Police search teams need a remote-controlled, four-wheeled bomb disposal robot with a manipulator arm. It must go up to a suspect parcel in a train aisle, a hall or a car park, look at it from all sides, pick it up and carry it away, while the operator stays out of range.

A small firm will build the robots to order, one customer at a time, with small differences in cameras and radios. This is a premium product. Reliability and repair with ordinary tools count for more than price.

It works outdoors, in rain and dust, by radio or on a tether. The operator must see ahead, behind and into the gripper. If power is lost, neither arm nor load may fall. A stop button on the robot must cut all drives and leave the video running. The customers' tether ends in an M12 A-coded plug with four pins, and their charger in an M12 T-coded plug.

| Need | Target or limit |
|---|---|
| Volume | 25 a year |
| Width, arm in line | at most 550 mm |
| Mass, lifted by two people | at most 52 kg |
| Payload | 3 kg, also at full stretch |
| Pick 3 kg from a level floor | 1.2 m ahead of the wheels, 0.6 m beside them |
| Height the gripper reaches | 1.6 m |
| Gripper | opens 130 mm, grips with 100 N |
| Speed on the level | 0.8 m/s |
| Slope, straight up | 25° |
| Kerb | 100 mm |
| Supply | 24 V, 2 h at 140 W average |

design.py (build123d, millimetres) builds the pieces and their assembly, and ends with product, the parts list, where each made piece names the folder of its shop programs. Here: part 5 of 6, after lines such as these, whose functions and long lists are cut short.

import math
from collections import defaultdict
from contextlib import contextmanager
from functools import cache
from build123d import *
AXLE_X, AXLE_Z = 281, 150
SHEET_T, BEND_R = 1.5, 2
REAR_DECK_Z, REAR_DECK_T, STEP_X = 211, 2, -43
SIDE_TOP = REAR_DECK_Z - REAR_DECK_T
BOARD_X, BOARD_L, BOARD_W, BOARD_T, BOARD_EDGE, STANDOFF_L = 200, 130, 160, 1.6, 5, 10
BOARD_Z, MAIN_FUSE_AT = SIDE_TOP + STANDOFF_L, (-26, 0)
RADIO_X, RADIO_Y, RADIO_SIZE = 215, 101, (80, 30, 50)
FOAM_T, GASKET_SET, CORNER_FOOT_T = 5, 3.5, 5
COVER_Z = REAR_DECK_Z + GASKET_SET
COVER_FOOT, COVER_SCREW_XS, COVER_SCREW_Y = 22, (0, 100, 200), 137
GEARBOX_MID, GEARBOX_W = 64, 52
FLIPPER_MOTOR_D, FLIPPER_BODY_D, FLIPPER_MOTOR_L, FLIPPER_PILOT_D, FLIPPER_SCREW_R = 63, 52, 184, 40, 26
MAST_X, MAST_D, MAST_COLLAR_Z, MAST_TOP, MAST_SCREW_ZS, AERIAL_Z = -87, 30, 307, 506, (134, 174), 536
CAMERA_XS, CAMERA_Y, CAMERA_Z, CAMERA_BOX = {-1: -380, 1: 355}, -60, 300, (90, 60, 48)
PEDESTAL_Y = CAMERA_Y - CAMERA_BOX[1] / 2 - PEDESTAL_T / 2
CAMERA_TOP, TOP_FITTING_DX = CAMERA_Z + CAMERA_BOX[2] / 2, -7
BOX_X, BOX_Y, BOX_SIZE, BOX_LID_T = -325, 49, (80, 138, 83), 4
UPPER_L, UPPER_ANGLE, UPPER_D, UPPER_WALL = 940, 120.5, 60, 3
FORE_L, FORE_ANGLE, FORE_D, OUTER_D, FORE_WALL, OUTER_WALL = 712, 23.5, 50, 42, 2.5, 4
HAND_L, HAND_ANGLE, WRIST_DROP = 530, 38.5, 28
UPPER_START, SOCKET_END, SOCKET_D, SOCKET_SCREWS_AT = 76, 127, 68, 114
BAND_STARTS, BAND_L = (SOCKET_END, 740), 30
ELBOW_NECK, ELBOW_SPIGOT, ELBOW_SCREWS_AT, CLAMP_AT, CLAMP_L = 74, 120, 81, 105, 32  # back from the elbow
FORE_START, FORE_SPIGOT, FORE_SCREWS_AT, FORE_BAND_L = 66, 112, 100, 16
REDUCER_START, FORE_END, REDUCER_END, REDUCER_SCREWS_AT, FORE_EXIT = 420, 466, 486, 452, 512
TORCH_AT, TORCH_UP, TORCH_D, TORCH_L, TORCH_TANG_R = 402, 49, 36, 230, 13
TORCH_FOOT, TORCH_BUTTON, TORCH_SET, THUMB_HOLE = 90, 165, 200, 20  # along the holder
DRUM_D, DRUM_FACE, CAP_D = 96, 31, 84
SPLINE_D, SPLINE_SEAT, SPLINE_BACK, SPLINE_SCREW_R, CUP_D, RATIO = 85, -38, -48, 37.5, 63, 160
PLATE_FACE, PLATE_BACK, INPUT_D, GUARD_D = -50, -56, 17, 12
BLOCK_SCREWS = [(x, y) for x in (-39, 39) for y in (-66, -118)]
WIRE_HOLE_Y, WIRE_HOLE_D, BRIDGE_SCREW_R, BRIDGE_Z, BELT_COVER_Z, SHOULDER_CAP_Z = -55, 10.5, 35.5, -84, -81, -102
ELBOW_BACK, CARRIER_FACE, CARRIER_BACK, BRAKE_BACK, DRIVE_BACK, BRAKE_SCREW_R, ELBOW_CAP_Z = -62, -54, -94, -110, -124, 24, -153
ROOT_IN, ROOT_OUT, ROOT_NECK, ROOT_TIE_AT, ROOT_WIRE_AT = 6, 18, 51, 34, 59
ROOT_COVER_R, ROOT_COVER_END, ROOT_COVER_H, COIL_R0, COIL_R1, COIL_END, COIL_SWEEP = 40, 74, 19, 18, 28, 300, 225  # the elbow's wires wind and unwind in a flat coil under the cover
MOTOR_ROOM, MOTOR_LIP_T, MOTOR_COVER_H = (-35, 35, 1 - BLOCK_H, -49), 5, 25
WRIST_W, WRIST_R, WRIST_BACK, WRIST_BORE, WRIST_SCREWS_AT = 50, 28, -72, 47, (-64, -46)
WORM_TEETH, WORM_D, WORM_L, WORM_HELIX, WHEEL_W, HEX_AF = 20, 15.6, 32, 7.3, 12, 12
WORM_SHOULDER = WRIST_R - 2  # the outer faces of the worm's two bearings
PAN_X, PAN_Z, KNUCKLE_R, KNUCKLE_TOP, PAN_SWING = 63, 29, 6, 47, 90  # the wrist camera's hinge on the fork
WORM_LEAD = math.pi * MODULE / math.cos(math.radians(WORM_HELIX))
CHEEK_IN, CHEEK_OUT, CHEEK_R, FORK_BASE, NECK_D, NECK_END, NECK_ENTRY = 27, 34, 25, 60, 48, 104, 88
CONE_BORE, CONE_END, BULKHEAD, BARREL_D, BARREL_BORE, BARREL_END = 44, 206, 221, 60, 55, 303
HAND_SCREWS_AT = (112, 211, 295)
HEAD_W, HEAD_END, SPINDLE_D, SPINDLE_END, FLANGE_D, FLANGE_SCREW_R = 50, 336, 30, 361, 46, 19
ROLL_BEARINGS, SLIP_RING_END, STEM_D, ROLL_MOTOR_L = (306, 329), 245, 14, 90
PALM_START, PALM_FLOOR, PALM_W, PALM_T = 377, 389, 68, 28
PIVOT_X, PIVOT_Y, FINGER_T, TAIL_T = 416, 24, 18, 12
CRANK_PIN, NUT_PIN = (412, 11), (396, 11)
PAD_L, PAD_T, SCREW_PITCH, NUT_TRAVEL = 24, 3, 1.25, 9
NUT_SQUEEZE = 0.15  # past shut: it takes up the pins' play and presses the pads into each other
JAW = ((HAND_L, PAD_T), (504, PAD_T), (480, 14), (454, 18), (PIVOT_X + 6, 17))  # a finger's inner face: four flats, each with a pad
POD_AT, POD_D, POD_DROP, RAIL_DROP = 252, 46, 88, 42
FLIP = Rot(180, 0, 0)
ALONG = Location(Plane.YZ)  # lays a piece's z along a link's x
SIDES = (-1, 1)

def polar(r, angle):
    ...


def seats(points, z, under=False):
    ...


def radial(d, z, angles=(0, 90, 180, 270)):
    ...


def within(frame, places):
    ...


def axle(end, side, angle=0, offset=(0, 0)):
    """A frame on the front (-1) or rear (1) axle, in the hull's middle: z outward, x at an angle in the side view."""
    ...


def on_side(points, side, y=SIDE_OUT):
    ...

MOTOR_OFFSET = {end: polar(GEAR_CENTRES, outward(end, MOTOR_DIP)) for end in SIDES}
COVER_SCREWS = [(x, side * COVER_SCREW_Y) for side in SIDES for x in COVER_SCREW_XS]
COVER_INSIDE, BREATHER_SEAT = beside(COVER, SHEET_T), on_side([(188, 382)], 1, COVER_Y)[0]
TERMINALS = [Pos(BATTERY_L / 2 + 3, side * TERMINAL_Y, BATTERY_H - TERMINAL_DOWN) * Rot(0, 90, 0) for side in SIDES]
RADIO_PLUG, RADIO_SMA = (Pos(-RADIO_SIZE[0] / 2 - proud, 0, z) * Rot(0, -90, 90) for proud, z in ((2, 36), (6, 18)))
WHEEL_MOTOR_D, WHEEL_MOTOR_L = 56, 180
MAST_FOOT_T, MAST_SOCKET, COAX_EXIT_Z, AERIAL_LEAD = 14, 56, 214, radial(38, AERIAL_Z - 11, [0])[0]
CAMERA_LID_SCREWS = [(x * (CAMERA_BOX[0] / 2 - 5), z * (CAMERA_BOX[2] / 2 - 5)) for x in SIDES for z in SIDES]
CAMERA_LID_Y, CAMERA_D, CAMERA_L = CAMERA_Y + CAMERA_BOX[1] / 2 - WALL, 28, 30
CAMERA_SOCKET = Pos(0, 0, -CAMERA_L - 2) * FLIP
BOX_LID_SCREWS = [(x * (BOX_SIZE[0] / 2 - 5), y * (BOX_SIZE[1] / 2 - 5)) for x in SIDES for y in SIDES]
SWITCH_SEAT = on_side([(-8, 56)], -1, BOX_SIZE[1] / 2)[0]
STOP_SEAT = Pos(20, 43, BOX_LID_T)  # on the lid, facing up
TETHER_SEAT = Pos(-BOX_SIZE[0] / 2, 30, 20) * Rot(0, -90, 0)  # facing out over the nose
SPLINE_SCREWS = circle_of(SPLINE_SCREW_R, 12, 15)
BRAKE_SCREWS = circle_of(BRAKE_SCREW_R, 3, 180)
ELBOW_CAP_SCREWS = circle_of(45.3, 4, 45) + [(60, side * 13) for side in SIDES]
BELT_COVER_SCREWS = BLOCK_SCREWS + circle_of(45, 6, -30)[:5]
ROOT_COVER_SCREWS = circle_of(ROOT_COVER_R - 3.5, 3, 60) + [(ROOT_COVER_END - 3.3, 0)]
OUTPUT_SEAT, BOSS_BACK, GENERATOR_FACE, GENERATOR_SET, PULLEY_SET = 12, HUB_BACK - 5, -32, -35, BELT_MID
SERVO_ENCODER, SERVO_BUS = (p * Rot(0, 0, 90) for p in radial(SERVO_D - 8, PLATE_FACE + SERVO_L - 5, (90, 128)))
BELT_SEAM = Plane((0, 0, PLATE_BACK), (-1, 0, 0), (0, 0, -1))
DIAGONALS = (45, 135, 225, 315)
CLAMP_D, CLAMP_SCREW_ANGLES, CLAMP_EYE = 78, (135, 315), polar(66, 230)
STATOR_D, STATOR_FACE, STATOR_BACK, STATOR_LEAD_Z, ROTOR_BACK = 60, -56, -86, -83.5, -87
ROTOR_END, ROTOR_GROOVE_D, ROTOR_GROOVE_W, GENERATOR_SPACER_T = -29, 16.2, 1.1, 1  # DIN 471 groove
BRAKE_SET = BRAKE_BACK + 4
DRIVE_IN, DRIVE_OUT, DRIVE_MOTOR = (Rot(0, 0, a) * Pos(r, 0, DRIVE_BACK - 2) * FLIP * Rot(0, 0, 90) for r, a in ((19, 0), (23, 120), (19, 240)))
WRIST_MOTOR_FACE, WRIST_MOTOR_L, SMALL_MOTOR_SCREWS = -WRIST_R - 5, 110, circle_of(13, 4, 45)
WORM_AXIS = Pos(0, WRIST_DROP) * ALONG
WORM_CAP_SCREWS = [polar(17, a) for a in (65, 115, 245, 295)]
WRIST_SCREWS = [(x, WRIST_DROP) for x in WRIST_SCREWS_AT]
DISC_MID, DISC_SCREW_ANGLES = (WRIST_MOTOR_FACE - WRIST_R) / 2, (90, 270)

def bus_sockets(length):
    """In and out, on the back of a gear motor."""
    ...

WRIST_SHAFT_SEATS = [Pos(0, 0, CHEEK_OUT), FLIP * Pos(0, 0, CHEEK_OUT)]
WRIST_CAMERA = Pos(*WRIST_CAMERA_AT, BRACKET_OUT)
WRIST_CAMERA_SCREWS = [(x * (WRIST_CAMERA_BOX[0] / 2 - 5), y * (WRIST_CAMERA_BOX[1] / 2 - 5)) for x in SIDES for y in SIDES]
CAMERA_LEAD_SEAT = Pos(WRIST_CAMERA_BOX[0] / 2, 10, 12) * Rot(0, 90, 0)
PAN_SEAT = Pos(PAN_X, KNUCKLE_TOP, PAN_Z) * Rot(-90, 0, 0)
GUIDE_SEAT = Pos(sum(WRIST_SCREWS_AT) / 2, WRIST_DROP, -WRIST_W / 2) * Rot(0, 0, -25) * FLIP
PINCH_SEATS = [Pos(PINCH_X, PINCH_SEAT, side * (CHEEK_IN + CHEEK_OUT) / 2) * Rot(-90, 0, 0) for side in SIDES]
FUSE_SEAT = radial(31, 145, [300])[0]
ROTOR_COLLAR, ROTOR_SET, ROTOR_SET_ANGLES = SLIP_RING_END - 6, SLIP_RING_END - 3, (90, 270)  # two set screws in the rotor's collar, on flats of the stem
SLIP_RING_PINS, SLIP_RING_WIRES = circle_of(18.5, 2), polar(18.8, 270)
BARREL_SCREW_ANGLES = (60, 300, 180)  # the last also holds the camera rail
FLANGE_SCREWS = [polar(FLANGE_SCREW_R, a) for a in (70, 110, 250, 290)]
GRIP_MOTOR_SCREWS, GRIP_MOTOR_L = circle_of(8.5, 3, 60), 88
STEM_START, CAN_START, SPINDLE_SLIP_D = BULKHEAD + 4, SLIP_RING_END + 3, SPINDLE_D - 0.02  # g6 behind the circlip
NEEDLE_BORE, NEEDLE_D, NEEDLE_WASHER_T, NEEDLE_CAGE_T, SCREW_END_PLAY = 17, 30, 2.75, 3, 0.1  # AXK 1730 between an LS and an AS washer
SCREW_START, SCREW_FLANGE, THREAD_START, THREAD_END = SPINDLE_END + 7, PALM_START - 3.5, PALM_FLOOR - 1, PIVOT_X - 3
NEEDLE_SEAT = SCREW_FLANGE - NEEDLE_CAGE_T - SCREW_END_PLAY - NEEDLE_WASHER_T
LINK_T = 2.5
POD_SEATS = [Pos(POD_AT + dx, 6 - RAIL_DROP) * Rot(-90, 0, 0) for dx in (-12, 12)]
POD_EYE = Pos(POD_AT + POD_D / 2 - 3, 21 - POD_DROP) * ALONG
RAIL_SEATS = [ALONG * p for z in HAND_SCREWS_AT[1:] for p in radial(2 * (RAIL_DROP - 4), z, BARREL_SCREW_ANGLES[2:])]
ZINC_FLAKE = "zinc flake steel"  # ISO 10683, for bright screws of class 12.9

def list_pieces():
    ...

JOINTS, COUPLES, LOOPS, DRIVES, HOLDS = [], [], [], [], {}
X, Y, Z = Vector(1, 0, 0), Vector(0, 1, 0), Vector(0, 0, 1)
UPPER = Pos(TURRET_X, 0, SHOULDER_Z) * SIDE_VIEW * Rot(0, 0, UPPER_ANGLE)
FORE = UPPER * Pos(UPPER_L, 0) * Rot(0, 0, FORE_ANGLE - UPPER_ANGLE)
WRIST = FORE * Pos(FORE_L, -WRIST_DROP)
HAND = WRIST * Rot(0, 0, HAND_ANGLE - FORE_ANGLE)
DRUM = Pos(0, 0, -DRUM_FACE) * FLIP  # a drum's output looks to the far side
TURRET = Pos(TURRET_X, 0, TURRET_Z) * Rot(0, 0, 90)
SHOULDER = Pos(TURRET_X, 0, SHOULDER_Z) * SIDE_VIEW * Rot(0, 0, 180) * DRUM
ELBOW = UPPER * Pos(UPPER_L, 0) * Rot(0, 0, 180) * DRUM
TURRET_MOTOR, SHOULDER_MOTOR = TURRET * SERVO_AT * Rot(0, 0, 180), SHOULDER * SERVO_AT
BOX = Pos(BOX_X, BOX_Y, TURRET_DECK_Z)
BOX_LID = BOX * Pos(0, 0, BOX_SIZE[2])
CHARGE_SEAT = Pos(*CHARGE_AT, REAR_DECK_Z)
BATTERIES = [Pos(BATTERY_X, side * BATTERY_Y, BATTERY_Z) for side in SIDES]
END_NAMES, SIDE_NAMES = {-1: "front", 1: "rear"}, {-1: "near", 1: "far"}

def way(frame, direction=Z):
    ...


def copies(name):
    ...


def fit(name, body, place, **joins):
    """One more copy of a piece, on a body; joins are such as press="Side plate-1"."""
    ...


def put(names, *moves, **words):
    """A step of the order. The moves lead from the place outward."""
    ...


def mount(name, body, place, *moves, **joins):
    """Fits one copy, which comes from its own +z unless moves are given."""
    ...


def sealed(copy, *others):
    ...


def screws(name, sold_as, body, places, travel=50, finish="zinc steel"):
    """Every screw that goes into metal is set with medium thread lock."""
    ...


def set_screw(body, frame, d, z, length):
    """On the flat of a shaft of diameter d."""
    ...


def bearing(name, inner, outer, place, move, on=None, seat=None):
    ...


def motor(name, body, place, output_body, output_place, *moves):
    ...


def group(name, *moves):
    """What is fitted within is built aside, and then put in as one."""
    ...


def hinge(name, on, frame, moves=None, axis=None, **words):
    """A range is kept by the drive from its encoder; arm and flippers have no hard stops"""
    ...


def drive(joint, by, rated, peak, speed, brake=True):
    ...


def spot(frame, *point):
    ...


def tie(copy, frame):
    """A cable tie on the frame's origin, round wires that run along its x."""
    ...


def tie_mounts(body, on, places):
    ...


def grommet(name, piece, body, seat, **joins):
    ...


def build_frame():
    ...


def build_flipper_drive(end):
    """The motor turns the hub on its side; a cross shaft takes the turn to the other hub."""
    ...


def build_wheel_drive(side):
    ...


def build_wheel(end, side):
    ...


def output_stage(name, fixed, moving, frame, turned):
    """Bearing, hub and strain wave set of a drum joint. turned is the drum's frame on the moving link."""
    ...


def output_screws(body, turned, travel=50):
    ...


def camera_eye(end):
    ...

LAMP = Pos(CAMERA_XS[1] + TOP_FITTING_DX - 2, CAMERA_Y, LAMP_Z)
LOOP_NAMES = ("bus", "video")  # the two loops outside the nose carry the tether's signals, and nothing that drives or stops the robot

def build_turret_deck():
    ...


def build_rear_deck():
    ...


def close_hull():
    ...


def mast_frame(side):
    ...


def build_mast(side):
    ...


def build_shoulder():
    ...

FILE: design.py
def build_elbow():
    fixed, rotor, out = "upper arm", "elbow rotor", way(ELBOW)
    mount("Elbow housing", fixed, ELBOW, glue="Upper tube-1")
    hub, cup = output_stage("elbow", fixed, "forearm", ELBOW, FORE * DRUM)
    with group("elbow motor", -out * 60):
        carrier = mount("Motor carrier", fixed, ELBOW)
        shaft = fit("Rotor shaft", rotor, ELBOW)
        bearing("Input bearing", rotor, fixed, ELBOW * Pos(0, 0, ROTOR_BACK - 5), out * 60, shaft, carrier)
        stator = mount("Elbow stator", fixed, ELBOW, glue=carrier)
        mount("Small bush", fixed, ELBOW * radial(65, STATOR_LEAD_Z, [240])[0], glue=carrier)
        with group(rotor, out * 90):
            put([shaft], out * 50)
            magnets = mount("Elbow rotor", rotor, ELBOW * Pos(0, 0, STATOR_BACK + 5), glue=shaft)
        with group("elbow shield", out * 40):
            bearing("Input bearing", rotor, fixed, ELBOW * Pos(0, 0, CARRIER_FACE), -out * 30, shaft, mount("End shield", fixed, ELBOW))
        mount("Generator spacer", rotor, ELBOW * Pos(0, 0, SPLINE_BACK - GENERATOR_SPACER_T))
        generator = mount("Wave generator", rotor, ELBOW)
        mount("Generator circlip", rotor, ELBOW * Pos(0, 0, GENERATOR_FACE), snap=shaft)
        set_screw(rotor, ELBOW, INPUT_D, GENERATOR_SET, 5)
    screws("Carrier screw", "ISO4762 M4x30 12.9", fixed, within(ELBOW, seats(SPLINE_SCREWS, CARRIER_FACE - 4, True)), 100, ZINC_FLAKE)
    put([fit("Elbow brake", fixed, ELBOW), fit("Elbow brake disc", rotor, ELBOW)], -out * 40)
    set_screw(rotor, ELBOW, INPUT_D, BRAKE_SET, 5)
    mount("Rotor encoder ring", rotor, ELBOW * Pos(0, 0, BRAKE_BACK - 6.5), -out * 30, glue=shaft)
    tube = mount("Elbow guard tube", "forearm", ELBOW, -out * 140, glue=hub)
    mount("Output encoder ring", "forearm", ELBOW * Pos(0, 0, DRIVE_BACK + 0.5), -out * 30, glue=tube)
    mount("Elbow guard liner", "forearm", ELBOW, -out * 140, press=tube)
    mount("Elbow servo drive", fixed, ELBOW, -out * 40)
    screws("Long screw", "ISO4762 M3x35", fixed, within(ELBOW, seats(BRAKE_SCREWS, DRIVE_BACK, True)))
    bend = UPPER_ANGLE - FORE_ANGLE
    hinge("elbow", fixed, ELBOW, "forearm", range=[-135 - bend, 135 - bend])
    hinge(rotor, fixed, ELBOW * Pos(0, 0, -70))
    COUPLES.append({"follows": rotor, "drive": "elbow", "ratio": -RATIO, "between": [generator, cup], "unit": True})
    drive("elbow", [stator, magnets], 100, 229, 20)


def build_upper_arm():
    body, tube_frame, along = "upper arm", UPPER * ALONG, way(UPPER, X)
    root = mount("Upper arm root", body, UPPER * DRUM)
    output_screws(body, UPPER * DRUM)
    tie_mounts(body, root, {"upper root": UPPER * DRUM * Pos(ROOT_TIE_AT, 0, ROOT_OUT)})
    with group("lined tube", along * 80):
        tube = mount("Upper tube", body, tube_frame, glue=root)
        mount("Tube liner", body, tube_frame * Pos(0, 0, SOCKET_SCREWS_AT), -along * 60, glue=tube)
    screws("Liner screw", "ISO7380 M5x16", body, within(tube_frame, radial(SOCKET_D, SOCKET_SCREWS_AT, DIAGONALS)))
    for start in BAND_STARTS:
        mount("Upper band", body, tube_frame * Pos(0, 0, start), along * (UPPER_L - start), glue=tube)
    clamp = tube_frame * Pos(0, 0, UPPER_L - CLAMP_AT)
    mount("Accessory clamp", body, clamp)
    with group("elbow unit", along * 80):
        build_elbow()
    screws("Socket screw", "ISO7380 M5x8", body, within(tube_frame, radial(UPPER_D, UPPER_L - ELBOW_SCREWS_AT, DIAGONALS)))
    screws("Column screw", "ISO7380 M5x20", body, within(clamp, radial(CLAMP_D, 0, CLAMP_SCREW_ANGLES)))


def build_forearm():
    body, tube_frame, along = "forearm", FORE * ALONG, way(FORE, X)
    root = mount("Forearm root", body, FORE * DRUM)
    output_screws(body, FORE * DRUM)
    tie_mounts(body, root, {"forearm root": FORE * DRUM * Rot(0, 0, COIL_END + 90) * Pos(COIL_R1, -COIL_R1, ROOT_OUT)})
    tube = mount("Forearm tube", body, tube_frame, glue=root)
    mount("Forearm band", body, tube_frame * Pos(0, 0, FORE_START), along * FORE_END, glue=tube)
    screws("Short screw, thread lock", "ISO7380 M4x8", body, within(tube_frame, radial(FORE_D, FORE_SCREWS_AT, DIAGONALS)), 15)
    bracket = mount("Torch bracket", body, FORE * Pos(TORCH_AT, 0), along * 120, glue=tube)
    mount("Torch rest", body, tube_frame * Pos(0, 0, TORCH_AT - TORCH_L + 5), way(FORE, Y) * 40, glue=tube)
    pivot = FORE * Pos(TORCH_AT, TORCH_UP)
    stowed = pivot * Rot(0, 0, 180) * ALONG
    with group("torch", way(FORE, Y) * 60):
        holder = mount("Torch holder", "torch", stowed)
        mount("Torch", "torch", stowed * Pos(0, 0, TORCH_FOOT), -along * 160)
        screws("Set screw M4x5, thread lock", "ISO4026 M4x5", "torch", within(stowed, radial(24.8 + 10, TORCH_SET, [270])))
    hinge("torch", body, pivot, range=[-180, 0], holds_by=[bracket, holder])
    screws("Torch screw", "ISO4762 M6x45", body, [pivot * Pos(0, 0, 17)], finish="blackened steel")
    mount("Lock nut", body, pivot * Pos(0, 0, -17) * FLIP)
    mount("Outer tube", body, tube_frame, glue=mount("Reducing bush", body, tube_frame, glue=tube))
    screws("Short screw, thread lock", "ISO7380 M4x8", body, within(tube_frame, radial(FORE_D, REDUCER_SCREWS_AT, DIAGONALS)))
    grommet("far exit", "Grommet", body, tube_frame * radial(OUTER_D, FORE_EXIT, [270])[0], glue="Outer tube-1")


def build_wrist():
    body, axis, along = "forearm", WRIST * WORM_AXIS, way(FORE, X)
    turned = axis * Rot(0, 0, WORM_PHASE)
    with group("wrist unit", along * 170):
        housing = mount("Wrist housing", body, WRIST)
        worm = fit("Worm", "worm", turned)
        bearing("Worm bearing", "worm", body, axis * Pos(0, 0, -WORM_SHOULDER), along * 70, worm, housing)
        mount("Worm shim", "worm", axis * Pos(0, 0, -WORM_L / 2 - 2), along * 70)
        wheel = mount("Worm wheel", "hand", HAND)
        for name, frame in (("near", WRIST), ("far", WRIST * FLIP)):
            with group(f"{name} wrist bearing", way(frame) * 40):
                bearing("Wrist bearing", "hand", body, frame * Pos(0, 0, 12), -way(frame) * 30, wheel, mount("Bearing carrier", body, frame, glue=housing))
        put([worm], along * 70, lead=WORM_LEAD, at=list(axis.position))
        mount("Worm shim", "worm", axis * Pos(0, 0, WORM_L / 2), along * 70)  # picked so that the cap leaves the two bearings, face to face, without end play
        bearing("Worm bearing", "worm", body, axis * Pos(0, 0, WORM_SHOULDER - 8), along * 70, worm)
        mount("Worm cap", body, axis)  # the housing is first filled with polyglycol worm gear grease
        screws("Flush screw", "ISO10642 M3x8", body, within(axis, seats(WORM_CAP_SCREWS, WRIST_R + 3)))
        with group("wrist motor", -along * 70):
            by = motor("Wrist motor", body, axis * Pos(0, 0, WRIST_MOTOR_FACE), "worm", turned * Pos(0, 0, WRIST_MOTOR_FACE), -along * 30)
            mount("Motor disc", body, axis)
            screws("Gearmotor screw", "ISO10642 M3x10", body, within(axis, seats(SMALL_MOTOR_SCREWS, -WRIST_R)))
        screws("Gearmotor screw", "ISO10642 M3x10", body, within(axis, radial(WRIST_W, DISC_MID, DISC_SCREW_ANGLES)))
    HOLDS["wrist"] = tie(mount("Cable guide", body, WRIST, -way(WRIST) * 40), WRIST * GUIDE_SEAT * Pos(0, 0, 18))
    screws("Motor screw", "ISO7380 M4x12", body, within(WRIST, seats(WRIST_SCREWS, -WRIST_W / 2 - 4, True)))
    screws("Short screw, thread lock", "ISO7380 M4x8", body, within(WRIST, seats(WRIST_SCREWS, WRIST_W / 2)))
    bend = HAND_ANGLE - FORE_ANGLE
    hinge("wrist pitch", body, WRIST, "hand", range=[-135 - bend, 85 - bend])
    hinge("worm", body, axis)
    COUPLES.append({"follows": "worm", "drive": "wrist pitch", "ratio": WORM_TEETH, "between": [worm, wheel]})
    drive("wrist pitch", by, 25, 45, 30)


WORM_PHASE = (HAND_ANGLE - FORE_ANGLE) * WORM_TEETH + 180


def build_gripper():
    body, axis, along, across = "gripper", HAND * ALONG, way(HAND, X), way(HAND)
    with group("grip drive", along * 120):
        face = axis * Pos(0, 0, SPINDLE_END)
        by = motor("Grip motor", body, face, "lead screw", face, -along * 30)
        mount("Gripper mount", body, axis)
        screws("Grip motor screw", "ISO4762 M2x8", body, within(face, seats(GRIP_MOTOR_SCREWS, 4)))
        put([fit("Opening bearing housing washer", body, axis * Pos(0, 0, NEEDLE_SEAT)), fit("Opening bearing shaft washer", "lead screw", axis * Pos(0, 0, SCREW_FLANGE - NEEDLE_CAGE_T))], along * 30)
        screw = mount("Lead screw", "lead screw", axis)
    put([fit("Thrust bearing shaft washer", "lead screw", axis * Pos(0, 0, PALM_START)), fit("Thrust bearing housing washer", body, axis * Pos(0, 0, PALM_START + NEEDLE_WASHER_T))], along * 50)
    halves = {"upper": HAND, "lower": HAND * FLIP}
    with group("fingers", along * 60):
        palm = mount("Palm", body, HAND)
        with group("linkage", along * 60):
            nut = mount("Lead nut", "nut", HAND)
            for name, frame in halves.items():
                finger = mount("Finger", f"{name} finger", frame)
                for a, b in zip(JAW, JAW[1:]):
                    onward = (Vector(b) - Vector(a)).normalized()
                    face = frame * Location(Plane(Vector(a) + onward * (PAD_L / 2 + 1), onward, Z.cross(onward)))
                    mount("Finger pad", f"{name} finger", face, across * 30, glue=finger)
                mount("Link pin", "nut", frame * Pos(*NUT_PIN, -FINGER_T / 2), press=nut)
                mount("Link pin", f"{name} finger", frame * Pos(*CRANK_PIN, -FINGER_T / 2), press=finger)
                for side in SIDES:
                    link = f"{name} link {SIDES.index(side) + 1}"
                    seat = frame * Pos(0, 0, side * (TAIL_T + FINGER_T) / 4)
                    mount("Finger link", link, seat * Pos(*NUT_PIN, -LINK_T / 2), way(frame) * side * 20)
                    hinge(link, "nut", seat * Pos(*NUT_PIN))
                    LOOPS.append({"between": [link, f"{name} finger"], "at": list((seat * Pos(*CRANK_PIN)).position), "axis": list(across)})
                hinge(f"{name} finger", body, frame * Pos(PIVOT_X, PIVOT_Y))
        for frame in halves.values():
            mount("Finger pin", body, frame * Pos(PIVOT_X, PIVOT_Y, -PALM_T / 2), press=palm)
    screws("Long screw", "ISO4762 M3x35", body, within(axis, seats(FLANGE_SCREWS, PALM_FLOOR)))
    hinge("grip", body, axis * Pos(0, 0, PALM_START), "lead screw", -along, range=[-360 * NUT_SQUEEZE / SCREW_PITCH, 360 * NUT_TRAVEL / SCREW_PITCH])
    hinge("nut", body, axis * Pos(0, 0, NUT_PIN[0]), type="slide", range=[-NUT_SQUEEZE, NUT_TRAVEL])
    COUPLES.append({"follows": "nut", "drive": "grip", "ratio": SCREW_PITCH / 360, "between": [nut, screw]})
    drive("grip", by, 2.4, 3.4, 360, False)


def build_wrist_camera():
    """It pitches with the hand, and so keeps the fingers in view. It is swung by hand, and the bolt clamps it at any angle."""
    body, camera, pivot = "camera pan", HAND * WRIST_CAMERA, HAND * PAN_SEAT
    with group("wrist camera", way(HAND) * 40):
        housing = mount("Wrist camera housing", body, camera)
        mount("Wrist camera", body, camera, -way(camera) * 60, glue=housing)
        mount("Small bush", body, camera * CAMERA_LEAD_SEAT, glue=housing)
        bracket = mount("Camera bracket", body, HAND, -way(camera) * 30)
        sealed(bracket, housing)
        screws("Camera screw", "WOOD 3x12", body, within(camera, seats(WRIST_CAMERA_SCREWS, -3, True)))  # countersunk thread-forming screws
    screws("Pan bolt", "ISO4762 M5x80", "hand", [pivot], 90)
    mount("Pan nut", "hand", pivot * Pos(0, 0, -KNUCKLE_TOP - CHEEK_R) * FLIP)
    hinge(body, "hand", pivot * Pos(0, 0, (CHEEK_R - KNUCKLE_TOP) / 2), range=[0, PAN_SWING], holds_by=["Wrist fork-1", bracket])


NECK_TIE = Pos(78, 0) * Rot(-150, 0, 0) * Pos(0, -11, NECK_D / 2) * Rot(0, 0, 90)  # on the far flank of the neck's rib


def build_hand():
    body, axis, along = "hand", HAND * ALONG, way(HAND, X)
    tie_mounts(body, mount("Wrist fork", body, HAND, along * 80), {"cheek": HAND * Pos(FORK_BASE - 6, 0, -CHEEK_OUT) * FLIP, "rib": HAND * NECK_TIE})
    grommet("neck", "Cable bush", body, axis * radial(NECK_D, NECK_ENTRY, [270])[0], glue="Wrist fork-1")
    mount("Wrist shaft", body, HAND, -way(HAND) * 90, glue="Worm wheel-1", clamp="Wrist fork-1")
    for seat in within(HAND, WRIST_SHAFT_SEATS):
        mount("Wrist washer", body, seat)
        screws("Wrist screw", "ISO7380 M5x10", body, [seat * Pos(0, 0, 1.6)], finish="blackened steel")
    screws("Pinch screw", "ISO4762 M4x30 12.9", body, within(HAND, PINCH_SEATS), finish=ZINC_FLAKE)
    with group("roll unit", along * 40):
        head = mount("Roll head", body, axis)
        spindle = fit("Roll spindle", "gripper", axis)
        bearing("Roll bearing", "gripper", body, axis * Pos(0, 0, ROLL_BEARINGS[1]), along * 40, spindle, head)
        put([spindle], along * 130)  # a sleeve backs the inner ring through the second seat, which is still empty
        bearing("Roll bearing", "gripper", body, axis * Pos(0, 0, ROLL_BEARINGS[0]), -along * 100, spindle, head)  # pressed by both rings, with spindle and head on a stepped anvil
        mount("Spindle circlip", "gripper", axis * Pos(0, 0, ROLL_BEARINGS[0] - 1.5), -along * 100, snap=spindle)
        put([fit("Slip ring stator", body, axis), fit("Slip ring rotor", "gripper", axis)], -along * 40)  # in the open, its leads going ahead through the spindle's floor
        screws("Rotor set screw, thread lock", "ISO4026 M3x6", "gripper", within(axis, radial(STEM_D - 1 + 2 * 6, ROTOR_SET, ROTOR_SET_ANGLES)))
        mount("Hand barrel", body, axis, -along * 110)
        with group("roll drive", -along * 40):
            cone = mount("Hand cone", body, axis)
            put([fit("Stator pin", body, p, press=cone) for p in within(axis, seats(SLIP_RING_PINS, BULKHEAD - 5))], along * 30)
            face = axis * Pos(0, 0, BULKHEAD - 5)
            by = motor("Roll motor", body, face, "gripper", face, -along * 146)
            screws("Gearmotor screw", "ISO10642 M3x10", body, within(axis, seats(SMALL_MOTOR_SCREWS, BULKHEAD)))
        screws("Short screw, thread lock", "ISO7380 M4x8", body, [p for z in HAND_SCREWS_AT[1:] for p in within(axis, radial(BARREL_D, z, BARREL_SCREW_ANGLES[:2]))])
        mount("Grip fuse", body, axis * FUSE_SEAT, -along * 60, glue=by[0])  # soldered to its leads outside the cone's mouth
    screws("Short screw, thread lock", "ISO7380 M4x8", body, within(axis, radial(50, HAND_SCREWS_AT[0], DIAGONALS)), 15)
    build_wrist_camera()
    with group("hand camera", -way(HAND, Y) * 40):
        mount("Camera", body, HAND * POD_EYE, glue=mount("Camera pod", body, HAND))
        tie_mounts(body, mount("Camera rail", body, HAND, way(HAND, Y) * 30), {"rail": HAND * Pos(181, -RAIL_DROP) * Rot(90, 0, 0)})
        screws("Pod screw", "TAPPING 2.9x13", body, within(HAND, POD_SEATS))
    screws("Frame screw", "ISO7380 M4x16", body, within(HAND, RAIL_SEATS))
    hinge("wrist roll", body, axis * Pos(0, 0, HEAD_END - 15), "gripper")
    drive("wrist roll", by, 8, 12, 60)

def close_covers():
    mount("Belt gasket", "turret", SHOULDER * Location(BELT_SEAM), glue="Drive plate-2")
    mount("Belt cover", "turret", SHOULDER, -way(SHOULDER) * 60)
    screws("Cover screw", "ISO7380 M3x30", "turret", within(SHOULDER, seats(BELT_COVER_SCREWS, BELT_COVER_Z, True)))
    mount("Motor gasket", "turret", SHOULDER, glue="Shoulder housing-1")
    mount("Motor cover", "turret", SHOULDER)
    screws("Cover screw", "ISO7380 M3x30", "turret", within(SHOULDER, seats(BLOCK_SCREWS, MOTOR_COVER_H)))
    for body, frame in (("upper arm", UPPER * DRUM), ("forearm", FORE * DRUM)):
        mount("Root gasket", body, frame * Pos(0, 0, ROOT_OUT), glue=f"{body.capitalize()} root-1")
        mount("Root cover", body, frame)
        screws("Root cover screw", "ISO7380 M3x25", body, within(frame, seats(ROOT_COVER_SCREWS, ROOT_OUT + ROOT_COVER_H)))
    sealed(mount("Elbow cap", "upper arm", ELBOW, -way(ELBOW) * 100), "Elbow housing-1")  # the drum's wall is too narrow for a gasket
    screws("Cap screw", "ISO4762 M3x8", "upper arm", within(ELBOW, seats(ELBOW_CAP_SCREWS, ELBOW_BACK - 3, True)), 110)
    for end in SIDES:
        lid = on_side([(CAMERA_XS[end], CAMERA_Z)], 1, CAMERA_LID_Y)[0]
        mount("Camera lid", "hull", lid, Y * 5, Z * 120)
        screws("Lid screw", "TAPPING 2.9x9.5", "hull", within(lid, seats(CAMERA_LID_SCREWS, REAR_DECK_T)), 15)
    with group("box lid", Z * 60):
        mount("Switch box lid", "hull", BOX_LID)
        mount("Stop button", "hull", BOX_LID * STOP_SEAT)
        mount("Switch nut", "hull", BOX_LID * STOP_SEAT * Pos(0, 0, -BOX_LID_T) * FLIP)
    screws("Box lid screw", "TAPPING 2.9x13", "hull", within(BOX_LID, seats(BOX_LID_SCREWS, BOX_LID_T)))
    mount("Cover gasket", "hull", Pos(0, 0, REAR_DECK_Z), Z * 120, glue="Rear deck-1")
    put([fit("Cover spacer", "hull", p) for p in seats(COVER_SCREWS, REAR_DECK_Z)], Z * 40)
    with group("cover", Z * 220):
        top = mount("Cover top", "hull", Pos())
        for side, name in SIDE_NAMES.items():
            with group(f"{name} cover side", Y * side * 80):
                wall = mount(f"{name.capitalize()} cover side", "hull", Pos(), weld=top)  # unbroken TIG corner seams; they also fill the bend reliefs, which are drawn open
                put([fit("Clinch nut", "hull", Pos(x, side * COVER_SCREW_Y, COVER_Z + SHEET_T), press=wall) for x in COVER_SCREW_XS], Z * 200)
                mount("Corner foot", "hull", Pos(0, 0, COVER_Z) * (Pos(0, 0, CORNER_FOOT_T) * FLIP if side > 0 else Pos()), -Z * 20, weld=wall)
        mount("Breather", "hull", BREATHER_SEAT)
        mount("Gland nut", "hull", BREATHER_SEAT * Pos(0, 0, -SHEET_T) * FLIP, -Y * 40, -Z * 200)
    screws("Foot screw, thread lock", "ISO7380 M4x10", "hull", seats(COVER_SCREWS, SIDE_TOP, True))


def build_robot():
    build_frame()
    for end in SIDES:
        build_flipper_drive(end)
    for side in SIDES:
        build_wheel_drive(side)
    build_turret_deck()
    build_rear_deck()
    for side in SIDES:
        build_mast(side)
        for end in SIDES:
            build_wheel(end, side)
    for stage in (build_shoulder, build_upper_arm, build_forearm, build_wrist, build_hand, build_gripper, close_hull, wire_hull, wire_arm, close_covers):
        stage()


# ======================================================================== wiring
# Rails
#   VBAT    24 V (25.6 nominal) from two 15 Ah LiFePO4 blocks in series (45 A without end, 80 A for five seconds), main fuse 40 A. The controller shares out 30 A among the drives, and 55 A for two seconds;
#           each branch is wired for its own motors at their rating. A 29 V 3 A charger feeds it through the charge socket, a diode and a 5 A fuse (J15).
#   VMOTOR  24 V behind two 80 A stop relays in series, each watched for a welded contact. The precharge is switched, and bridges the second relay alone, so that a stop leaves the rail dead.
#           Each coil hangs on the main switch and on a contact of its own in the stop button (STOP1, STOP2); the controller drops both if the two differ. Without VMOTOR the spring brakes close
#   +12V    3 A converter on the main board, fused: four cameras, two radios, lamps, beacon;  +5V: controller, the second processor that checks its stability sum, and CAN;  +3V3: tilt sensor
# Loads, with rated amps and fuse. Each motor but the elbow's has its drive and encoder built in. All take their orders over CAN, in twisted pairs, whose far end the grip's drive terminates.
#   J2, J3  wheel motors, 12 A, 20 A each      J5  turret, 7 A, 10 A, with its output encoder      J6, J7  flipper motors, 6 A, 10 A each
#   J4      shoulder, 7 A, 10 A, with its output encoder; and the arm bus, 8.5 A, 10 A: elbow drive (stator, brake), wrist pitch, roll, and by a 1.1 A fuse and the slip ring the grip (V_GRIP)
#   J14     wrist and hand cameras, on wires and coax of their own that pass every drive by
#   J8      main switch and stop button, wired inside hull and box      J9  tether, on a CAN bus of its own, by the two outside loops      J10, J11  camera heads      J12, J13  radios
# Sockets that take the same plug have supply and return on the same pins. J9, which has no supply, is of another series (JST PH), so that no other lead fits it.
HARNESSES = []
DRIVE_BUS, CAMERA_BUS = " GND CANH CANL", "+12V GND VIDEO{} GND "
BOARD_PLUGS = {"J1": (-46, 0, "GND VBAT"), "J2": (-46, -60, "V_NEAR V_NEAR GND" + DRIVE_BUS), "J3": (-46, 60, "V_FAR V_FAR GND" + DRIVE_BUS),
               "J4": (-46, -38, "V_ARM V_SHOULDER GND" + DRIVE_BUS), "J5": (-46, -19, "V_TURRET" + DRIVE_BUS), "J6": (-46, 20, "V_REAR" + DRIVE_BUS),
               "J7": (-46, 39, "V_FRONT" + DRIVE_BUS), "J8": (-33, 73, "VLOGIC VSW VSW STOP1 STOP2"), "J9": (-16, 73, "CANH_LINE CANL_LINE VIDEO_LINE GND"),
               "J10": (2, 73, CAMERA_BUS.format(1) + "+12V BEACON"), "J11": (-30, -73, CAMERA_BUS.format(2) + "+12V LAMP"), "J12": (-10, -73, "+12V" + DRIVE_BUS),
               "J13": (-11.5, 62, CAMERA_BUS.format("_RADIO")), "J14": (-60, -45, CAMERA_BUS.format(3) + CAMERA_BUS.format(4)), "J15": (-59, 14, "V_CHARGE GND")}
COLOURS = {"GND": "black", "CANH": "yellow", "CANL": "green", "+12V": "orange", "VIDEO": "white", "V": "red"}
CABLES = {"CANH": ("2x0.14 twisted pair, robot cable", 2), "VIDEO": ("micro coax 75 ohm, torsion robot cable", 1.2)}  # by the net of its first core; the next pin takes the second core or the screen


def end_on(copy, by, seat, **words):
    return {"on": copy, "by": by, "at": spot(seat), "out": list(way(seat)), "row": list(way(seat, X)), **words}


def threaded(copy, by, seat, **words):
    """A plug whose housing goes on after its wires are through."""
    return end_on(copy, by, seat, fitted_in_place=True, keyed="marked in and out", **({"amps": 12.5, "mm2": 1.4} if by.startswith("Micro-Fit") else {}), **words)  # Micro-Fit+ contacts


def over(ref, height=32, back=4):
    x, y, _ = BOARD_PLUGS[ref]
    return [BOARD_X + x - back, y, BOARD_Z + height]


def route(frame, *points):
    return [spot(frame, *p) for p in points]


def wires(nets, a, b, power=(26, 0.3), first=(1, 1)):
    """From pin to pin of two ends, counting on from the first; supply and return have the gauge and amps of power."""
    listed = []
    for k, net in enumerate(nets.split()):
        gauge, amps = power if net.startswith("V_") or net == "GND" and "+12V" not in nets else (26, 0.4 if net in ("+12V", "GND") else 0.1)
        colour = next((colour for start, colour in COLOURS.items() if net.startswith(start)), "blue")
        listed.append([net, f"{a}.{first[0] + k}", f"{b}.{first[1] + k}", f"AWG{gauge} PTFE flex {colour}", amps])
    return listed


def from_board(ref, to, power=(26, 0.3), pins=slice(0, None)):
    return wires(" ".join(BOARD_PLUGS[ref][2].split()[pins]), ref, to, power, (pins.start + 1, 1))


def sleeved(*via, cover="braid"):
    return {"via": list(via), "cover": cover}


def cabled(conductors):
    """The wires that stay single, and the cables that the others make up."""
    singles, cables, rest = [], [], iter(conductors)
    for first in rest:
        kind = next((kind for start, kind in CABLES.items() if first[0].startswith(start)), None)
        if kind:
            cores = [[net, a.split(".")[1], b.split(".")[1], size.split()[-1], 0.1] for net, a, b, size, _ in (first, next(rest))]
            cables.append({"kind": kind[0], "d": kind[1], "from": first[1].split(".")[0], "to": first[2].split(".")[0], "cores": cores})
        else:
            singles.append(first)
    return {"wires": singles, **({"cables": cables} if cables else {})}


def harness(name, after, ends, runs, conductors, breakouts={}, own_leads=False, **words):
    named = {stop for run in runs for stop in (run["via"] if isinstance(run, dict) else run) if isinstance(stop, str)}
    ends |= {ref: {"board": "Main board-1", "ref": ref, "keyed": "marked with its socket's number", "fitted_in_place": True, **ends.get(ref, {})} for ref in BOARD_PLUGS if ref in named}
    holds = {key: hold for key, hold in HOLDS.items() if key in named} | {key: {"at": at, "along": list(along)} for key, (at, along) in breakouts.items()}
    HARNESSES.append({"name": name, "after": after, "ends": ends, "holds": holds, "runs": runs, **({"wires": conductors} if own_leads else cabled(conductors)), **words})


def radio_frame(side):
    return Pos(RADIO_X, side * RADIO_Y, REAR_DECK_Z)


def side_gap(side):
    """Forward past the battery, and under the step between the decks."""
    name = SIDE_NAMES[side]
    return [f"{name} gap rear", 61, f"{name} gap front", 92, *([x, side * y, z] for x, y, z in ((-27, 106, 200), (-34, 88, 190), (-36, 68, 176))), f"{name} step"]


def wire_aerial(side, radio):
    name, at = SIDE_NAMES[side], lambda *points: [[x, side * y, z] for x, y, z in points]
    ends = {"aerial": end_on(f"Aerial-{SIDES.index(side) + 1}", "lead", mast_frame(side) * AERIAL_LEAD * FLIP), "radio": end_on(radio, "SMA", radio_frame(side) * RADIO_SMA, fitted_in_place=True)}
    run = ["radio", 120, *at((122, 98, 227), (98, 90, 210), (80, 98, 200)), *side_gap(side), 70, *at((-76, 66, 166), (-86, 82, 166)), f"{name} coax",
           378, *at((MAST_X, 92, 204), (MAST_X, 108, COAX_EXIT_Z), (MAST_X, 124, 228), (MAST_X, 123, 500), (MAST_X, 129, 521)), "aerial"]
    harness(f"{name.capitalize()} aerial", "@shoulder unit", ends, [run], [], cables=[{"kind": "coax RG178", "d": 1.8, "from": "aerial", "to": "radio"}])


def camera_head(end):
    """The leads of a camera and of what stands on its housing, down the pedestal."""
    x, top = CAMERA_XS[end], Pos(CAMERA_XS[end] + TOP_FITTING_DX, CAMERA_Y, CAMERA_TOP)
    ends = {"camera": end_on(f"Camera-{SIDES.index(end) + 1}", "M5 4", camera_eye(end) * CAMERA_SOCKET, fitted_in_place=True),
            "lamp": end_on("Beacon-1", "solder", top * Pos(0, 0, -10) * FLIP) if end < 0 else end_on("Spot lamp-1", "lead", LAMP * Pos(2, 0, -6) * FLIP)}
    runs = [["camera", 85, [x - end * 24, -68, 296], [x - end * 8, -84, 292], [x, -96, 286], "pedestal"], ["lamp", 75 if end < 0 else 158, spot(top, 0, 0, -15), [x - 5, -74, 295], [x - 2, -94, 288], "pedestal"]]
    ref = "J10" if end < 0 else "J11"
    return ends, runs, from_board(ref, "camera", pins=slice(0, 4)) + from_board(ref, "lamp", pins=slice(4, 6)), {"pedestal": ([x, PEDESTAL_Y, 268], Z)}


def flipper_lead(end, y):
    return end_on(f"Flipper motor-{SIDES.index(end) + 1}", "lead", Pos(axle(end, 1, 0, MOTOR_OFFSET[end]).position + Y * y) * Rot(0, -end * 60, 90) * Pos(0, 0, FLIPPER_BODY_D / 2))


def bridge_tie(number, frame):
    return tie(f"Encoder bridge-{number}", frame * Pos(0, -31, BRIDGE_Z - 5.5) * Rot(0, 0, 90))


INTO_GUARD = ((0, -17, -95), (0, -4, -92), (0, 0, -80), (0, 0, 0))
OVER_ROOT = ((0, 0, 12), (7, 0, 24))
ELBOW_COIL = ((0, 0, 12), (*polar(8, COIL_END - COIL_SWEEP - 70), 25),
              *((*polar(COIL_R0 + (COIL_R1 - COIL_R0) * k / 8, COIL_END - COIL_SWEEP * (1 - k / 8)), 27) for k in range(9)))  # tied with the elbow straight
INTO_TUBE = ((52, 0, 23), (ROOT_WIRE_AT, 0, 10), (ROOT_WIRE_AT, 0, -18), (72, 0, -DRUM_FACE), (130, 0, -DRUM_FACE))


def wire_hull():
    terminals = [(f"Battery-{number}", battery * seat) for number, battery in enumerate(BATTERIES, 1) for seat in TERMINALS]
    lugs = {name: end_on(copy, "ring M5", seat * Rot(0, -90, 0)) for name, (copy, seat) in zip(("minus", "near link", "far link", "plus"), terminals)}
    leads = [[name, 200, [80, side * 76, 245], [102, side * 50, 282], [135, side * 12, 285], "J1"] for name, side in (("minus", -1), ("plus", 1))]
    harness("Battery", "@battery strap", {"minus": lugs["minus"], "plus": lugs["plus"], "J1": {"mm2": 5.5}}, leads,  # an XT60H, whose cups take AWG10
            [["GND", "minus.1", "J1.1", "AWG10 silicone black", 30], ["VBAT", "plus.1", "J1.2", "AWG10 silicone red", 30]])
    harness("Battery link", "@battery strap", {name: lugs[name] for name in ("near link", "far link")}, [["near link", 90, [78, 0, 242], "far link"]],
            [["LINK", "near link.1", "far link.1", "AWG10 silicone blue", 30]])
    for number, side, motor_ref, radio_ref, radio in ((1, -1, "J2", "J12", "Data radio"), (2, 1, "J3", "J13", "Video radio")):
        lead = Pos(AXLE_X - WHEEL_MOTOR_L + 13, side * GEARBOX_MID, AXLE_Z + WHEEL_MOTOR_D / 2) * Rot(0, 0, 90)
        harness(f"{SIDE_NAMES[side].capitalize()} wheel motor", "Main board-1", {"motor": end_on(f"Wheel motor-{number}", "lead", lead)},
                [["motor", 135, spot(lead, 0, 0, 62), over(motor_ref, 44, 20), motor_ref]], from_board(motor_ref, "motor", (16, 6)))
        harness(radio, "Main board-1", {"radio": end_on(f"{radio}-1", "JST XH 4", radio_frame(side) * RADIO_PLUG)},
                [["radio", 90, [156, side * 94, 252], [166, side * 76, 260], radio_ref]], from_board(radio_ref, "radio"))
        wire_aerial(side, f"{radio}-1")
    harness("Tail", "Main board-1", {"motor": flipper_lead(1, 32), "charge": end_on("Charge socket-1", "solder", CHARGE_SEAT * Pos(0, 0, -10) * FLIP)},
            [["motor", 80, "tail", 114, "hatch", 80, [120, 32, 202], [111, 30, 220], "fan"], ["charge", 100, [314, 76, 188], [292, 42, 195], "tail"],
             ["fan", 70, over("J6", 46, 14), "J6"], ["fan", 58, over("J15", 42, 10), "J15"]],
            from_board("J6", "motor", (18, 6)) + from_board("J15", "charge", (18, 3)), {"fan": ([114, 26, 244], Z)})
    ends, runs, conductors, breakouts = camera_head(1)
    runs.append(sleeved("pedestal", 132, [CAMERA_XS[1], PEDESTAL_Y, 210], [340, -95, 196], "near tail", 142, "near hatch", 140, [120, -88, 202], [113, -86, 222], over("J11", 30, 22), "J11"))
    harness("Rear camera", "Main board-1", ends, runs, conductors, breakouts)

    ends, runs, conductors, breakouts = camera_head(-1)
    ends["motor"] = flipper_lead(-1, 58)
    ends["switch"] = end_on("Main switch-1", "solder", BOX * SWITCH_SEAT * Pos(0, 0, -22) * FLIP)
    ends["stop"] = end_on("Stop button-1", "solder", BOX_LID * STOP_SEAT * Pos(0, 0, -36) * FLIP, after="Stop button-1")
    for name, side in zip(LOOP_NAMES, SIDES):  # two of the socket's four cups each
        ends[f"tether {name}"] = end_on("Tether socket-1", "solder", BOX * TETHER_SEAT * Pos(0, -side * 2.5, -10) * FLIP)
    runs += [sleeved(*side_gap(1)), *([ref, length, over(ref, height), "fan"] for ref, length, height in (("J7", 92, 48), ("J8", 105, 56), ("J9", 128, 62), ("J10", 148, 66))),
             sleeved("fan", 110, [100, 89, 215], [84, 96, 200], "far gap rear"), sleeved("far step", 146, "beside turret", 144, "nose"), ["beside turret", 130, "motor"],
             ["nose", 70, [-370, 72, 173], "far nose", 110, "near nose"], sleeved("near nose", 140, [-383, -86, 166], [CAMERA_XS[-1], PEDESTAL_Y, 182], "pedestal"),
             ["nose", 110, [-362, 70, 173], [-364, 44, 170], [-373, 27, 162], "hull bus"], ["nose", 85, [-364, 76, 170], [-372, 58, 162], "hull video"],
             sleeved("hull bus", 615, [-520, 15, 112], [-595, 5, 110], [-647, 0, 176], [-582, 0, 250], [-490, 2, 267], "box bus", cover="conduit 3"),
             sleeved("hull video", 470, [-520, 45, 120], [-584, 35, 146], [-570, 32, 193], [-510, 32, 244], "box video", cover="conduit 3"),
             ["box bus", 150, *route(BOX, (-18, -36, 74), (2, -4, 62), (6, 22, 34), (-10, 32, 21)), "tether bus"], ["box video", 120, *route(BOX, (-16, -12, 66), (-4, 8, 44), (-14, 26, 22)), "tether video"],
             sleeved("beside turret", 135, [-255, 66, 170], [-292, 44, 166], "box floor", cover="sleeve"),
             ["box floor", 95, *route(BOX, (18, -14, 30), (-2, -22, 53)), "switch"], ["box floor", 150, *route(BOX, (22, -12, 30), (24, 6, 36), (22, 20, 14), (20, 40, 16)), "stop"]]
    panel = (("VLOGIC", "J8.1", "switch.1", "red", 1.2), ("VSW", "J8.2", "switch.2", "red", 1.2), ("VSW", "J8.3", "stop.1", "red", 0.1), ("STOP1", "J8.4", "stop.2", "blue", 0.1),
             ("VSW", "switch.2", "stop.3", "red", 0.1), ("STOP2", "J8.5", "stop.4", "violet", 0.1))
    conductors += [*([net, a, b, f"AWG24 PVC {colour}", amps] for net, a, b, colour, amps in panel),
                   *from_board("J9", "tether bus", pins=slice(0, 2)), *from_board("J9", "tether video", pins=slice(2, 4)), *from_board("J7", "motor", (18, 6))]
    harness("Front", "@shoulder unit", ends, runs, conductors, breakouts | {"fan": ([112, 82, 262], Vector(0.4, -0.2, 1).normalized())})


def wire_arm():
    for number, name, frame, at_motor, length, points in ((1, "turret", TURRET, TURRET_MOTOR, 208, ((0, -55, -40), (-26, -64, -20), (-38, -95, -8), (-16, -128, 0))), (2, "shoulder", SHOULDER, SHOULDER_MOTOR, 113, ((-2, -54, -10),))):
        HOLDS[f"{name} bridge"] = bridge_tie(number, frame)
        harness(f"{name.capitalize()} encoder", f"@{name} encoder",
                {"reader": end_on(f"Encoder reader-{number}", "lead", frame * radial(36, BRIDGE_Z + 3, [270])[0] * Rot(0, 0, 90)), "motor": end_on(f"Servo motor-{number}", "JST GH 6", at_motor * SERVO_ENCODER)},
                [sleeved("reader", length, *route(frame, (-2, -42, -78), (-3, -53, -62), (-3, -54, -50), *points), "motor", cover="twisted")], wires("+5V GND CLOCK+ CLOCK- DATA+ DATA-", "motor", "reader"))
    radially = ELBOW * Rot(0, 0, 240)
    harness("Elbow motor", "Elbow servo drive-1",
            {"stator": end_on("Elbow stator-1", "lead", ELBOW * radial(56, STATOR_LEAD_Z, [240])[0] * Rot(0, 0, 90)), "brake": end_on("Elbow brake-1", "solder", ELBOW * radial(56, -103, [255])[0] * Rot(0, 0, 90)),
             "drive": threaded("Elbow servo drive-1", "Micro-Fit 2x3", ELBOW * DRIVE_MOTOR)},
            [sleeved("stator", 85, *route(radially, (37, 0, -90), (36, 0, -130), (28, 0, -143)), "drive", cover="sleeve"), ["brake", 65, *route(radially, (35, 9, -110), (35, 5, -130), (28, 2, -142)), "drive"]],
            [[net, f"drive.{k + 1}", pin, f"AWG22 PTFE {colour}", amps] for k, (net, pin, colour, amps) in
             enumerate((("U", "stator.1", "brown", 3), ("V", "stator.2", "black", 3), ("W", "stator.3", "grey", 3), ("BRAKE+", "brake.1", "red", 0.4), ("BRAKE-", "brake.2", "blue", 0.4)))])

    axis, bus = HAND * ALONG, "V_ARM" + DRIVE_BUS
    ends = {"turret": threaded("Servo motor-1", "Micro-Fit 2x3", TURRET_MOTOR * SERVO_BUS), "shoulder": threaded("Servo motor-2", "Micro-Fit 2x3", SHOULDER_MOTOR * SERVO_BUS),
            **{f"elbow {use}": threaded("Elbow servo drive-1", "Micro-Fit 2x2", ELBOW * seat) for use, seat in (("in", DRIVE_IN), ("out", DRIVE_OUT))},
            "pod": end_on("Camera-3", "M5 4", HAND * POD_EYE * CAMERA_SOCKET, fitted_in_place=True, after="Camera-3"),
            "camera": end_on("Wrist camera-1", "lead", HAND * WRIST_CAMERA * CAMERA_LEAD_SEAT * Pos(0, 0, -7))}
    for name, face, length in (("Wrist", WRIST * WORM_AXIS * Pos(0, 0, WRIST_MOTOR_FACE), WRIST_MOTOR_L), ("Roll", axis * Pos(0, 0, BULKHEAD - 5), ROLL_MOTOR_L)):
        ends |= {f"{name.lower()} {use}": threaded(f"{name} motor-1", "Micro-Fit 2x2", face * seat, after=f"{name} motor-1") for use, seat in zip(("out", "in"), bus_sockets(length))}
    roll_out = ends.pop("roll out")
    HOLDS["far tube"] = tie("Outer tube-1", FORE * Pos(585, 0, -OUTER_D / 2 - 2.4))
    HOLDS["elbow motor"] = {"by": "glue", "on": "Motor carrier-1", "at": spot(ELBOW, 35.8, 0, -86), "along": list(way(ELBOW))}
    coil = route(FORE, *((492 + 5 * k, *polar(11, 90 * k)) for k in range(10)))  # with it the wrist motor draws out of the tube to be plugged
    harness("Arm", "@hand camera", ends,
            [*([ref, length, over(ref, height, 10), "fan"] for ref, length, height in (("J4", 72, 50), ("J5", 85, 52), ("J14", 60, 42))),
             sleeved("fan", 115, [96, -88, 214], [82, -102, 201], *side_gap(-1)), ["near step", 115, [-76, -50, 168], "turret"],
             sleeved("near step", 205, [-84, -60, 150], [-98, -54, 100], [-135, -12, 76], "turret bridge"),
             ["turret bridge", 336, *route(TURRET, *INTO_GUARD, (0, 0, 60)), *route(SHOULDER, (0, -140, -20), (0, -126, -13), (0, -120, 0), (0, -114, 12)), "shoulder motor"],
             ["shoulder motor", 70, *route(SHOULDER, (-8, -72, 17), (-22, -58, 15), (-27, -57, 7)), "shoulder"],
             ["shoulder motor", 180, *route(SHOULDER, (8, -72, 16), (22, -60, 10), (25, -57, -6), (16, -55, -28), (2, -55, -48), (1, -58, -74), (0, -51, -88)), "shoulder bridge",
              184, *route(SHOULDER, *INTO_GUARD), *route(UPPER * DRUM, *OVER_ROOT), "upper root"],
             sleeved("upper root", 965, *route(UPPER * DRUM, *INTO_TUBE), *route(ELBOW, (125, 0, -31), (68, 0, -33), (57, 0, -46), (54, 0, -60), (44, 0, -66), (36, 0, -76)), "elbow motor"),
             ["elbow motor", 80, *route(ELBOW, (36, 0, -130), (28, 0, -144)), "elbow in"], ["elbow motor", 110, *route(ELBOW, (34, -8, -125), (24, -16, -143), (7, -8, -144)), "elbow tube"],
             ["elbow out", 43, spot(ELBOW * Rot(0, 0, 120), 11.5, 0, -146), "elbow tube"], sleeved("elbow tube", 300, spot(ELBOW), *route(FORE * DRUM, *ELBOW_COIL), "forearm root"),
             sleeved("forearm root", 496, *route(FORE * DRUM, *INTO_TUBE[1:]), "fork"), ["fork", 205, *coil, "wrist in"], ["fork", 45, spot(FORE, 503, 0, -3), "far exit"],
             ["wrist out", 195, *route(FORE, (520, 0, 4), (470, 4, 11), (452, 8, 0), (470, 4, -8), (503, 0, -4)), "far exit"],
             sleeved("cheek", 50, spot(HAND, 74, 6, -36), "rib", 115, *route(HAND, (80, 52, 4), (80, 65, 32), (70, 67, 49)), "camera", cover="sleeve"),
             sleeved("far exit", 92, *route(FORE, (524, 0, -38), (560, 0, -26)), "far tube", 80, "wrist", cover="sleeve"), sleeved("wrist", 120, spot(WRIST, 0, 3, -48), "cheek"),
             sleeved("cheek", 52, spot(HAND, 80, 0, -40), "neck", cover="sleeve"), ["neck", 55, spot(HAND, 92, 0, 0), "roll in"],
             sleeved("cheek", 156, *route(HAND, (85, -18, -38), (125, -42, -12)), "rail", 46, "pod", cover="sleeve")],
            [*from_board("J5", "turret", (16, 7)), *from_board("J4", "shoulder", (16, 7), slice(1, 2)), *wires(DRIVE_BUS, "J4", "shoulder", (16, 7), (4, 2)),
             *from_board("J4", "elbow in", (16, 8.5), slice(0, 1)), *wires("GND", "J4", "elbow in", (16, 8.5), (3, 2)),
             *wires("CANH CANL", "shoulder", "elbow in", first=(5, 3)), *wires(bus, "elbow out", "wrist in", (18, 5)), *wires(bus, "wrist out", "roll in", (18, 2)),
             *from_board("J14", "camera", pins=slice(0, 4)), *from_board("J14", "pod", pins=slice(4, 8))],
            {"fan": ([116, -50, 250], Vector(1, 0.7, 1).normalized()), "elbow tube": (spot(ELBOW, 0, 0, DRIVE_BACK - 4), way(ELBOW)), "fork": (spot(FORE, 480, 0, 0), way(FORE, X))})
    ends = {"roll out": roll_out, "brushes": end_on("Slip ring stator-1", "lead", axis * Pos(*SLIP_RING_WIRES, BULKHEAD + 4) * FLIP, pitch=1),
            "fuse": end_on("Grip fuse-1", "solder", axis * FUSE_SEAT * Pos(5, 0, 2) * Rot(0, 90, 90), pitch=2.5, after="Grip fuse-1")}
    harness("Slip ring", "@roll drive", ends,
            [["brushes", 106, spot(axis, 0, -19, 190), "branch"], ["fuse", 20, "branch"], ["branch", 34, *route(axis, (3, -14, 114), (4, -11, 106)), "roll out"]],
            [["V_ARM", "roll out.1", "fuse.1", "AWG18 PTFE red", 0.9], ["V_GRIP", "fuse.2", "brushes.1", "AWG26 PTFE red", 0.9], *wires(DRIVE_BUS, "roll out", "brushes", (26, 0.9), (2, 2))],
            {"branch": (spot(axis, 4, -16, 122), way(axis))}, own_leads=True)
    harness("Grip motor", "Slip ring rotor-1",
            {"rings": end_on("Slip ring rotor-1", "lead", axis * Pos(9.4, 0, SLIP_RING_END) * Rot(0, 0, 90), pitch=0.9),
             "motor": threaded("Grip motor-1", "JST GH 4", axis * Pos(0, 0, SPINDLE_END - GRIP_MOTOR_L - 1) * FLIP, after="Grip motor-1")},
            [{"via": ["rings", 170, *route(axis, *((*polar(9, 60 * k), CAN_START + 10 + 0.4 * k) for k in range(18))), "motor"], "dressed": True}], wires("V_GRIP" + DRIVE_BUS, "rings", "motor", (26, 0.9)), own_leads=True)


if __name__ == "__main__":
    list_pieces()
    build_robot()
    assembly = Compound(children=[
        *copies("Cross member"),  # Cross member
        *copies("Battery guard"),  # Battery guard
        *copies("Guard screw"),  # Guard screw
        *copies("Motor bed"),  # Motor bed
        *copies("Side plate"),  # Side plate
        *copies("Frame screw"),  # Frame screw
        *copies("Flipper motor"),  # Flipper motor
        *copies("Flipper motor output"),  # Flipper motor output
        *copies("Flipper motor screw"),  # Flipper motor screw
        *copies("Motor screw"),  # Motor screw
        *copies("Pinion key"),  # Pinion key
        *copies("Pinion"),  # Pinion
        *copies("Pinion circlip"),  # Pinion circlip
        *copies("Cross shaft bush"),  # Cross shaft bush
        *copies("Cross shaft"),  # Cross shaft
        *copies("Hub bush"),  # Hub bush
        *copies("Flipper hub"),  # Flipper hub
        *copies("Flipper gear"),  # Flipper gear
        *copies("Front axle"),  # Front axle
        *copies("Axle bearing inner ring"),  # Axle bearing inner ring
        *copies("Axle bearing outer ring"),  # Axle bearing outer ring
        *copies("Case dowel"),  # Case dowel
        *copies("Gear case"),  # Gear case
        *copies("Hub seal"),  # Hub seal
        *copies("Case screw"),  # Case screw
        *copies("Rear axle"),  # Rear axle
        *copies("Axle key"),  # Axle key
        *copies("Long axle key"),  # Long axle key
        *copies("Sprocket"),  # Sprocket
        *copies("Axle circlip"),  # Axle circlip
        *copies("Wheel motor"),  # Wheel motor
        *copies("Wheel motor output"),  # Wheel motor output
        *copies("Gearbox screw"),  # Gearbox screw
        *copies("Chain"),  # Chain
        *copies("Chain tensioner"),  # Chain tensioner
        *copies("Tensioner screw, thread lock"),  # Tensioner screw, thread lock
        *copies("Turret deck"),  # Turret deck
        *copies("Tie mount"),  # Tie mount
        *copies("Cable bush"),  # Cable bush
        *copies("Gland box"),  # Gland box
        *copies("Turret housing"),  # Turret housing
        *copies("Output hub"),  # Output hub
        *copies("Flexspline dowel"),  # Flexspline dowel
        *copies("Output dowel"),  # Output dowel
        *copies("Output bearing inner ring"),  # Output bearing inner ring
        *copies("Output bearing outer ring"),  # Output bearing outer ring
        *copies("Bearing retainer"),  # Bearing retainer
        *copies("Joint seal"),  # Joint seal
        *copies("Retainer screw"),  # Retainer screw
        *copies("Flexspline"),  # Flexspline
        *copies("Clamp ring"),  # Clamp ring
        *copies("Flexspline screw"),  # Flexspline screw
        *copies("Circular spline"),  # Circular spline
        *copies("Drive plate"),  # Drive plate
        *copies("Plate bush"),  # Plate bush
        *copies("Input shaft"),  # Input shaft
        *copies("Input bearing inner ring"),  # Input bearing inner ring
        *copies("Input bearing outer ring"),  # Input bearing outer ring
        *copies("Wave generator"),  # Wave generator
        *copies("Set screw M4x5, thread lock"),  # Set screw M4x5, thread lock
        *copies("Large pulley"),  # Large pulley
        *copies("Set screw M4x12, thread lock"),  # Set screw M4x12, thread lock
        *copies("Servo motor"),  # Servo motor
        *copies("Servo motor output"),  # Servo motor output
        *copies("Small pulley"),  # Small pulley
        *copies("Belt"),  # Belt
        *copies("Spline screw"),  # Spline screw
        *copies("Guard tube"),  # Guard tube
        *copies("Guard liner"),  # Guard liner
        *copies("Output encoder ring"),  # Output encoder ring
        *copies("Encoder bridge"),  # Encoder bridge
        *copies("Encoder reader"),  # Encoder reader
        *copies("Long screw"),  # Long screw
        *copies("Turret collar"),  # Turret collar
        *copies("Column seal"),  # Column seal
        *copies("Collar screw"),  # Collar screw
        *copies("Front camera housing"),  # Front camera housing
        *copies("Beacon"),  # Beacon
        *copies("Stud nut"),  # Stud nut
        *copies("Camera"),  # Camera
        *copies("Pedestal screw"),  # Pedestal screw
        *copies("Switch box"),  # Switch box
        *copies("Gland"),  # Gland
        *copies("Gland nut"),  # Gland nut
        *copies("Tether socket"),  # Tether socket
        *copies("Socket nut"),  # Socket nut
        *copies("Main switch"),  # Main switch
        *copies("Main switch lever"),  # Main switch lever
        *copies("Switch nut"),  # Switch nut
        *copies("Stop button"),  # Stop button
        *copies("Box screw"),  # Box screw
        *copies("Tether eye"),  # Tether eye
        *copies("Rear deck"),  # Rear deck
        *copies("Clinch nut"),  # Clinch nut
        *copies("Standoff"),  # Standoff
        *copies("Strap post"),  # Strap post
        *copies("Data radio"),  # Data radio
        *copies("Video radio"),  # Video radio
        *copies("Sheet screw"),  # Sheet screw
        *copies("Rear camera housing"),  # Rear camera housing
        *copies("Lamp post"),  # Lamp post
        *copies("Lamp fork"),  # Lamp fork
        *copies("Small bush"),  # Small bush
        *copies("Spot lamp"),  # Spot lamp
        *copies("Charge socket"),  # Charge socket
        *copies("Socket cap"),  # Socket cap
        *copies("Short screw, thread lock"),  # Short screw, thread lock
        *copies("Main board"),  # Main board
        *copies("Mast base"),  # Mast base
        *copies("Edge bush"),  # Edge bush
        *copies("Mast screw"),  # Mast screw
        *copies("Mast tube"),  # Mast tube
        *copies("Mast set screw"),  # Mast set screw
        *copies("Mast head"),  # Mast head
        *copies("Aerial"),  # Aerial
        *copies("Aerial screw"),  # Aerial screw
        *copies("Flipper arm"),  # Flipper arm
        *copies("Flipper dowel"),  # Flipper dowel
        *copies("Roller stub"),  # Roller stub
        *copies("Roller"),  # Roller
        *copies("Roller tyre"),  # Roller tyre
        *copies("Roller bearing inner ring"),  # Roller bearing inner ring
        *copies("Roller bearing outer ring"),  # Roller bearing outer ring
        *copies("Roller washer"),  # Roller washer
        *copies("Roller bolt"),  # Roller bolt
        *copies("Lock nut"),  # Lock nut
        *copies("Flipper screw"),  # Flipper screw
        *copies("Wheel hub"),  # Wheel hub
        *copies("Hub cap"),  # Hub cap
        *copies("Axle screw, thread lock"),  # Axle screw, thread lock
        *copies("Rim"),  # Rim
        *copies("Tyre"),  # Tyre
        *copies("Rim screw"),  # Rim screw
        *copies("Turret column"),  # Turret column
        *copies("Washer ring"),  # Washer ring
        *copies("Output screw"),  # Output screw
        *copies("Column ring"),  # Column ring
        *copies("Shoulder housing"),  # Shoulder housing
        *copies("Column screw"),  # Column screw
        *copies("Column dowel"),  # Column dowel
        *copies("Belly pan"),  # Belly pan
        *copies("Battery pad"),  # Battery pad
        *copies("Battery"),  # Battery
        *copies("Battery loop"),  # Battery loop
        *copies("Battery strap"),  # Battery strap
        *copies("Strap pad"),  # Strap pad
        *copies("Upper arm root"),  # Upper arm root
        *copies("Upper tube"),  # Upper tube
        *copies("Tube liner"),  # Tube liner
        *copies("Liner screw"),  # Liner screw
        *copies("Upper band"),  # Upper band
        *copies("Accessory clamp"),  # Accessory clamp
        *copies("Elbow housing"),  # Elbow housing
        *copies("Motor carrier"),  # Motor carrier
        *copies("Rotor shaft"),  # Rotor shaft
        *copies("Elbow stator"),  # Elbow stator
        *copies("Elbow rotor"),  # Elbow rotor
        *copies("End shield"),  # End shield
        *copies("Generator spacer"),  # Generator spacer
        *copies("Generator circlip"),  # Generator circlip
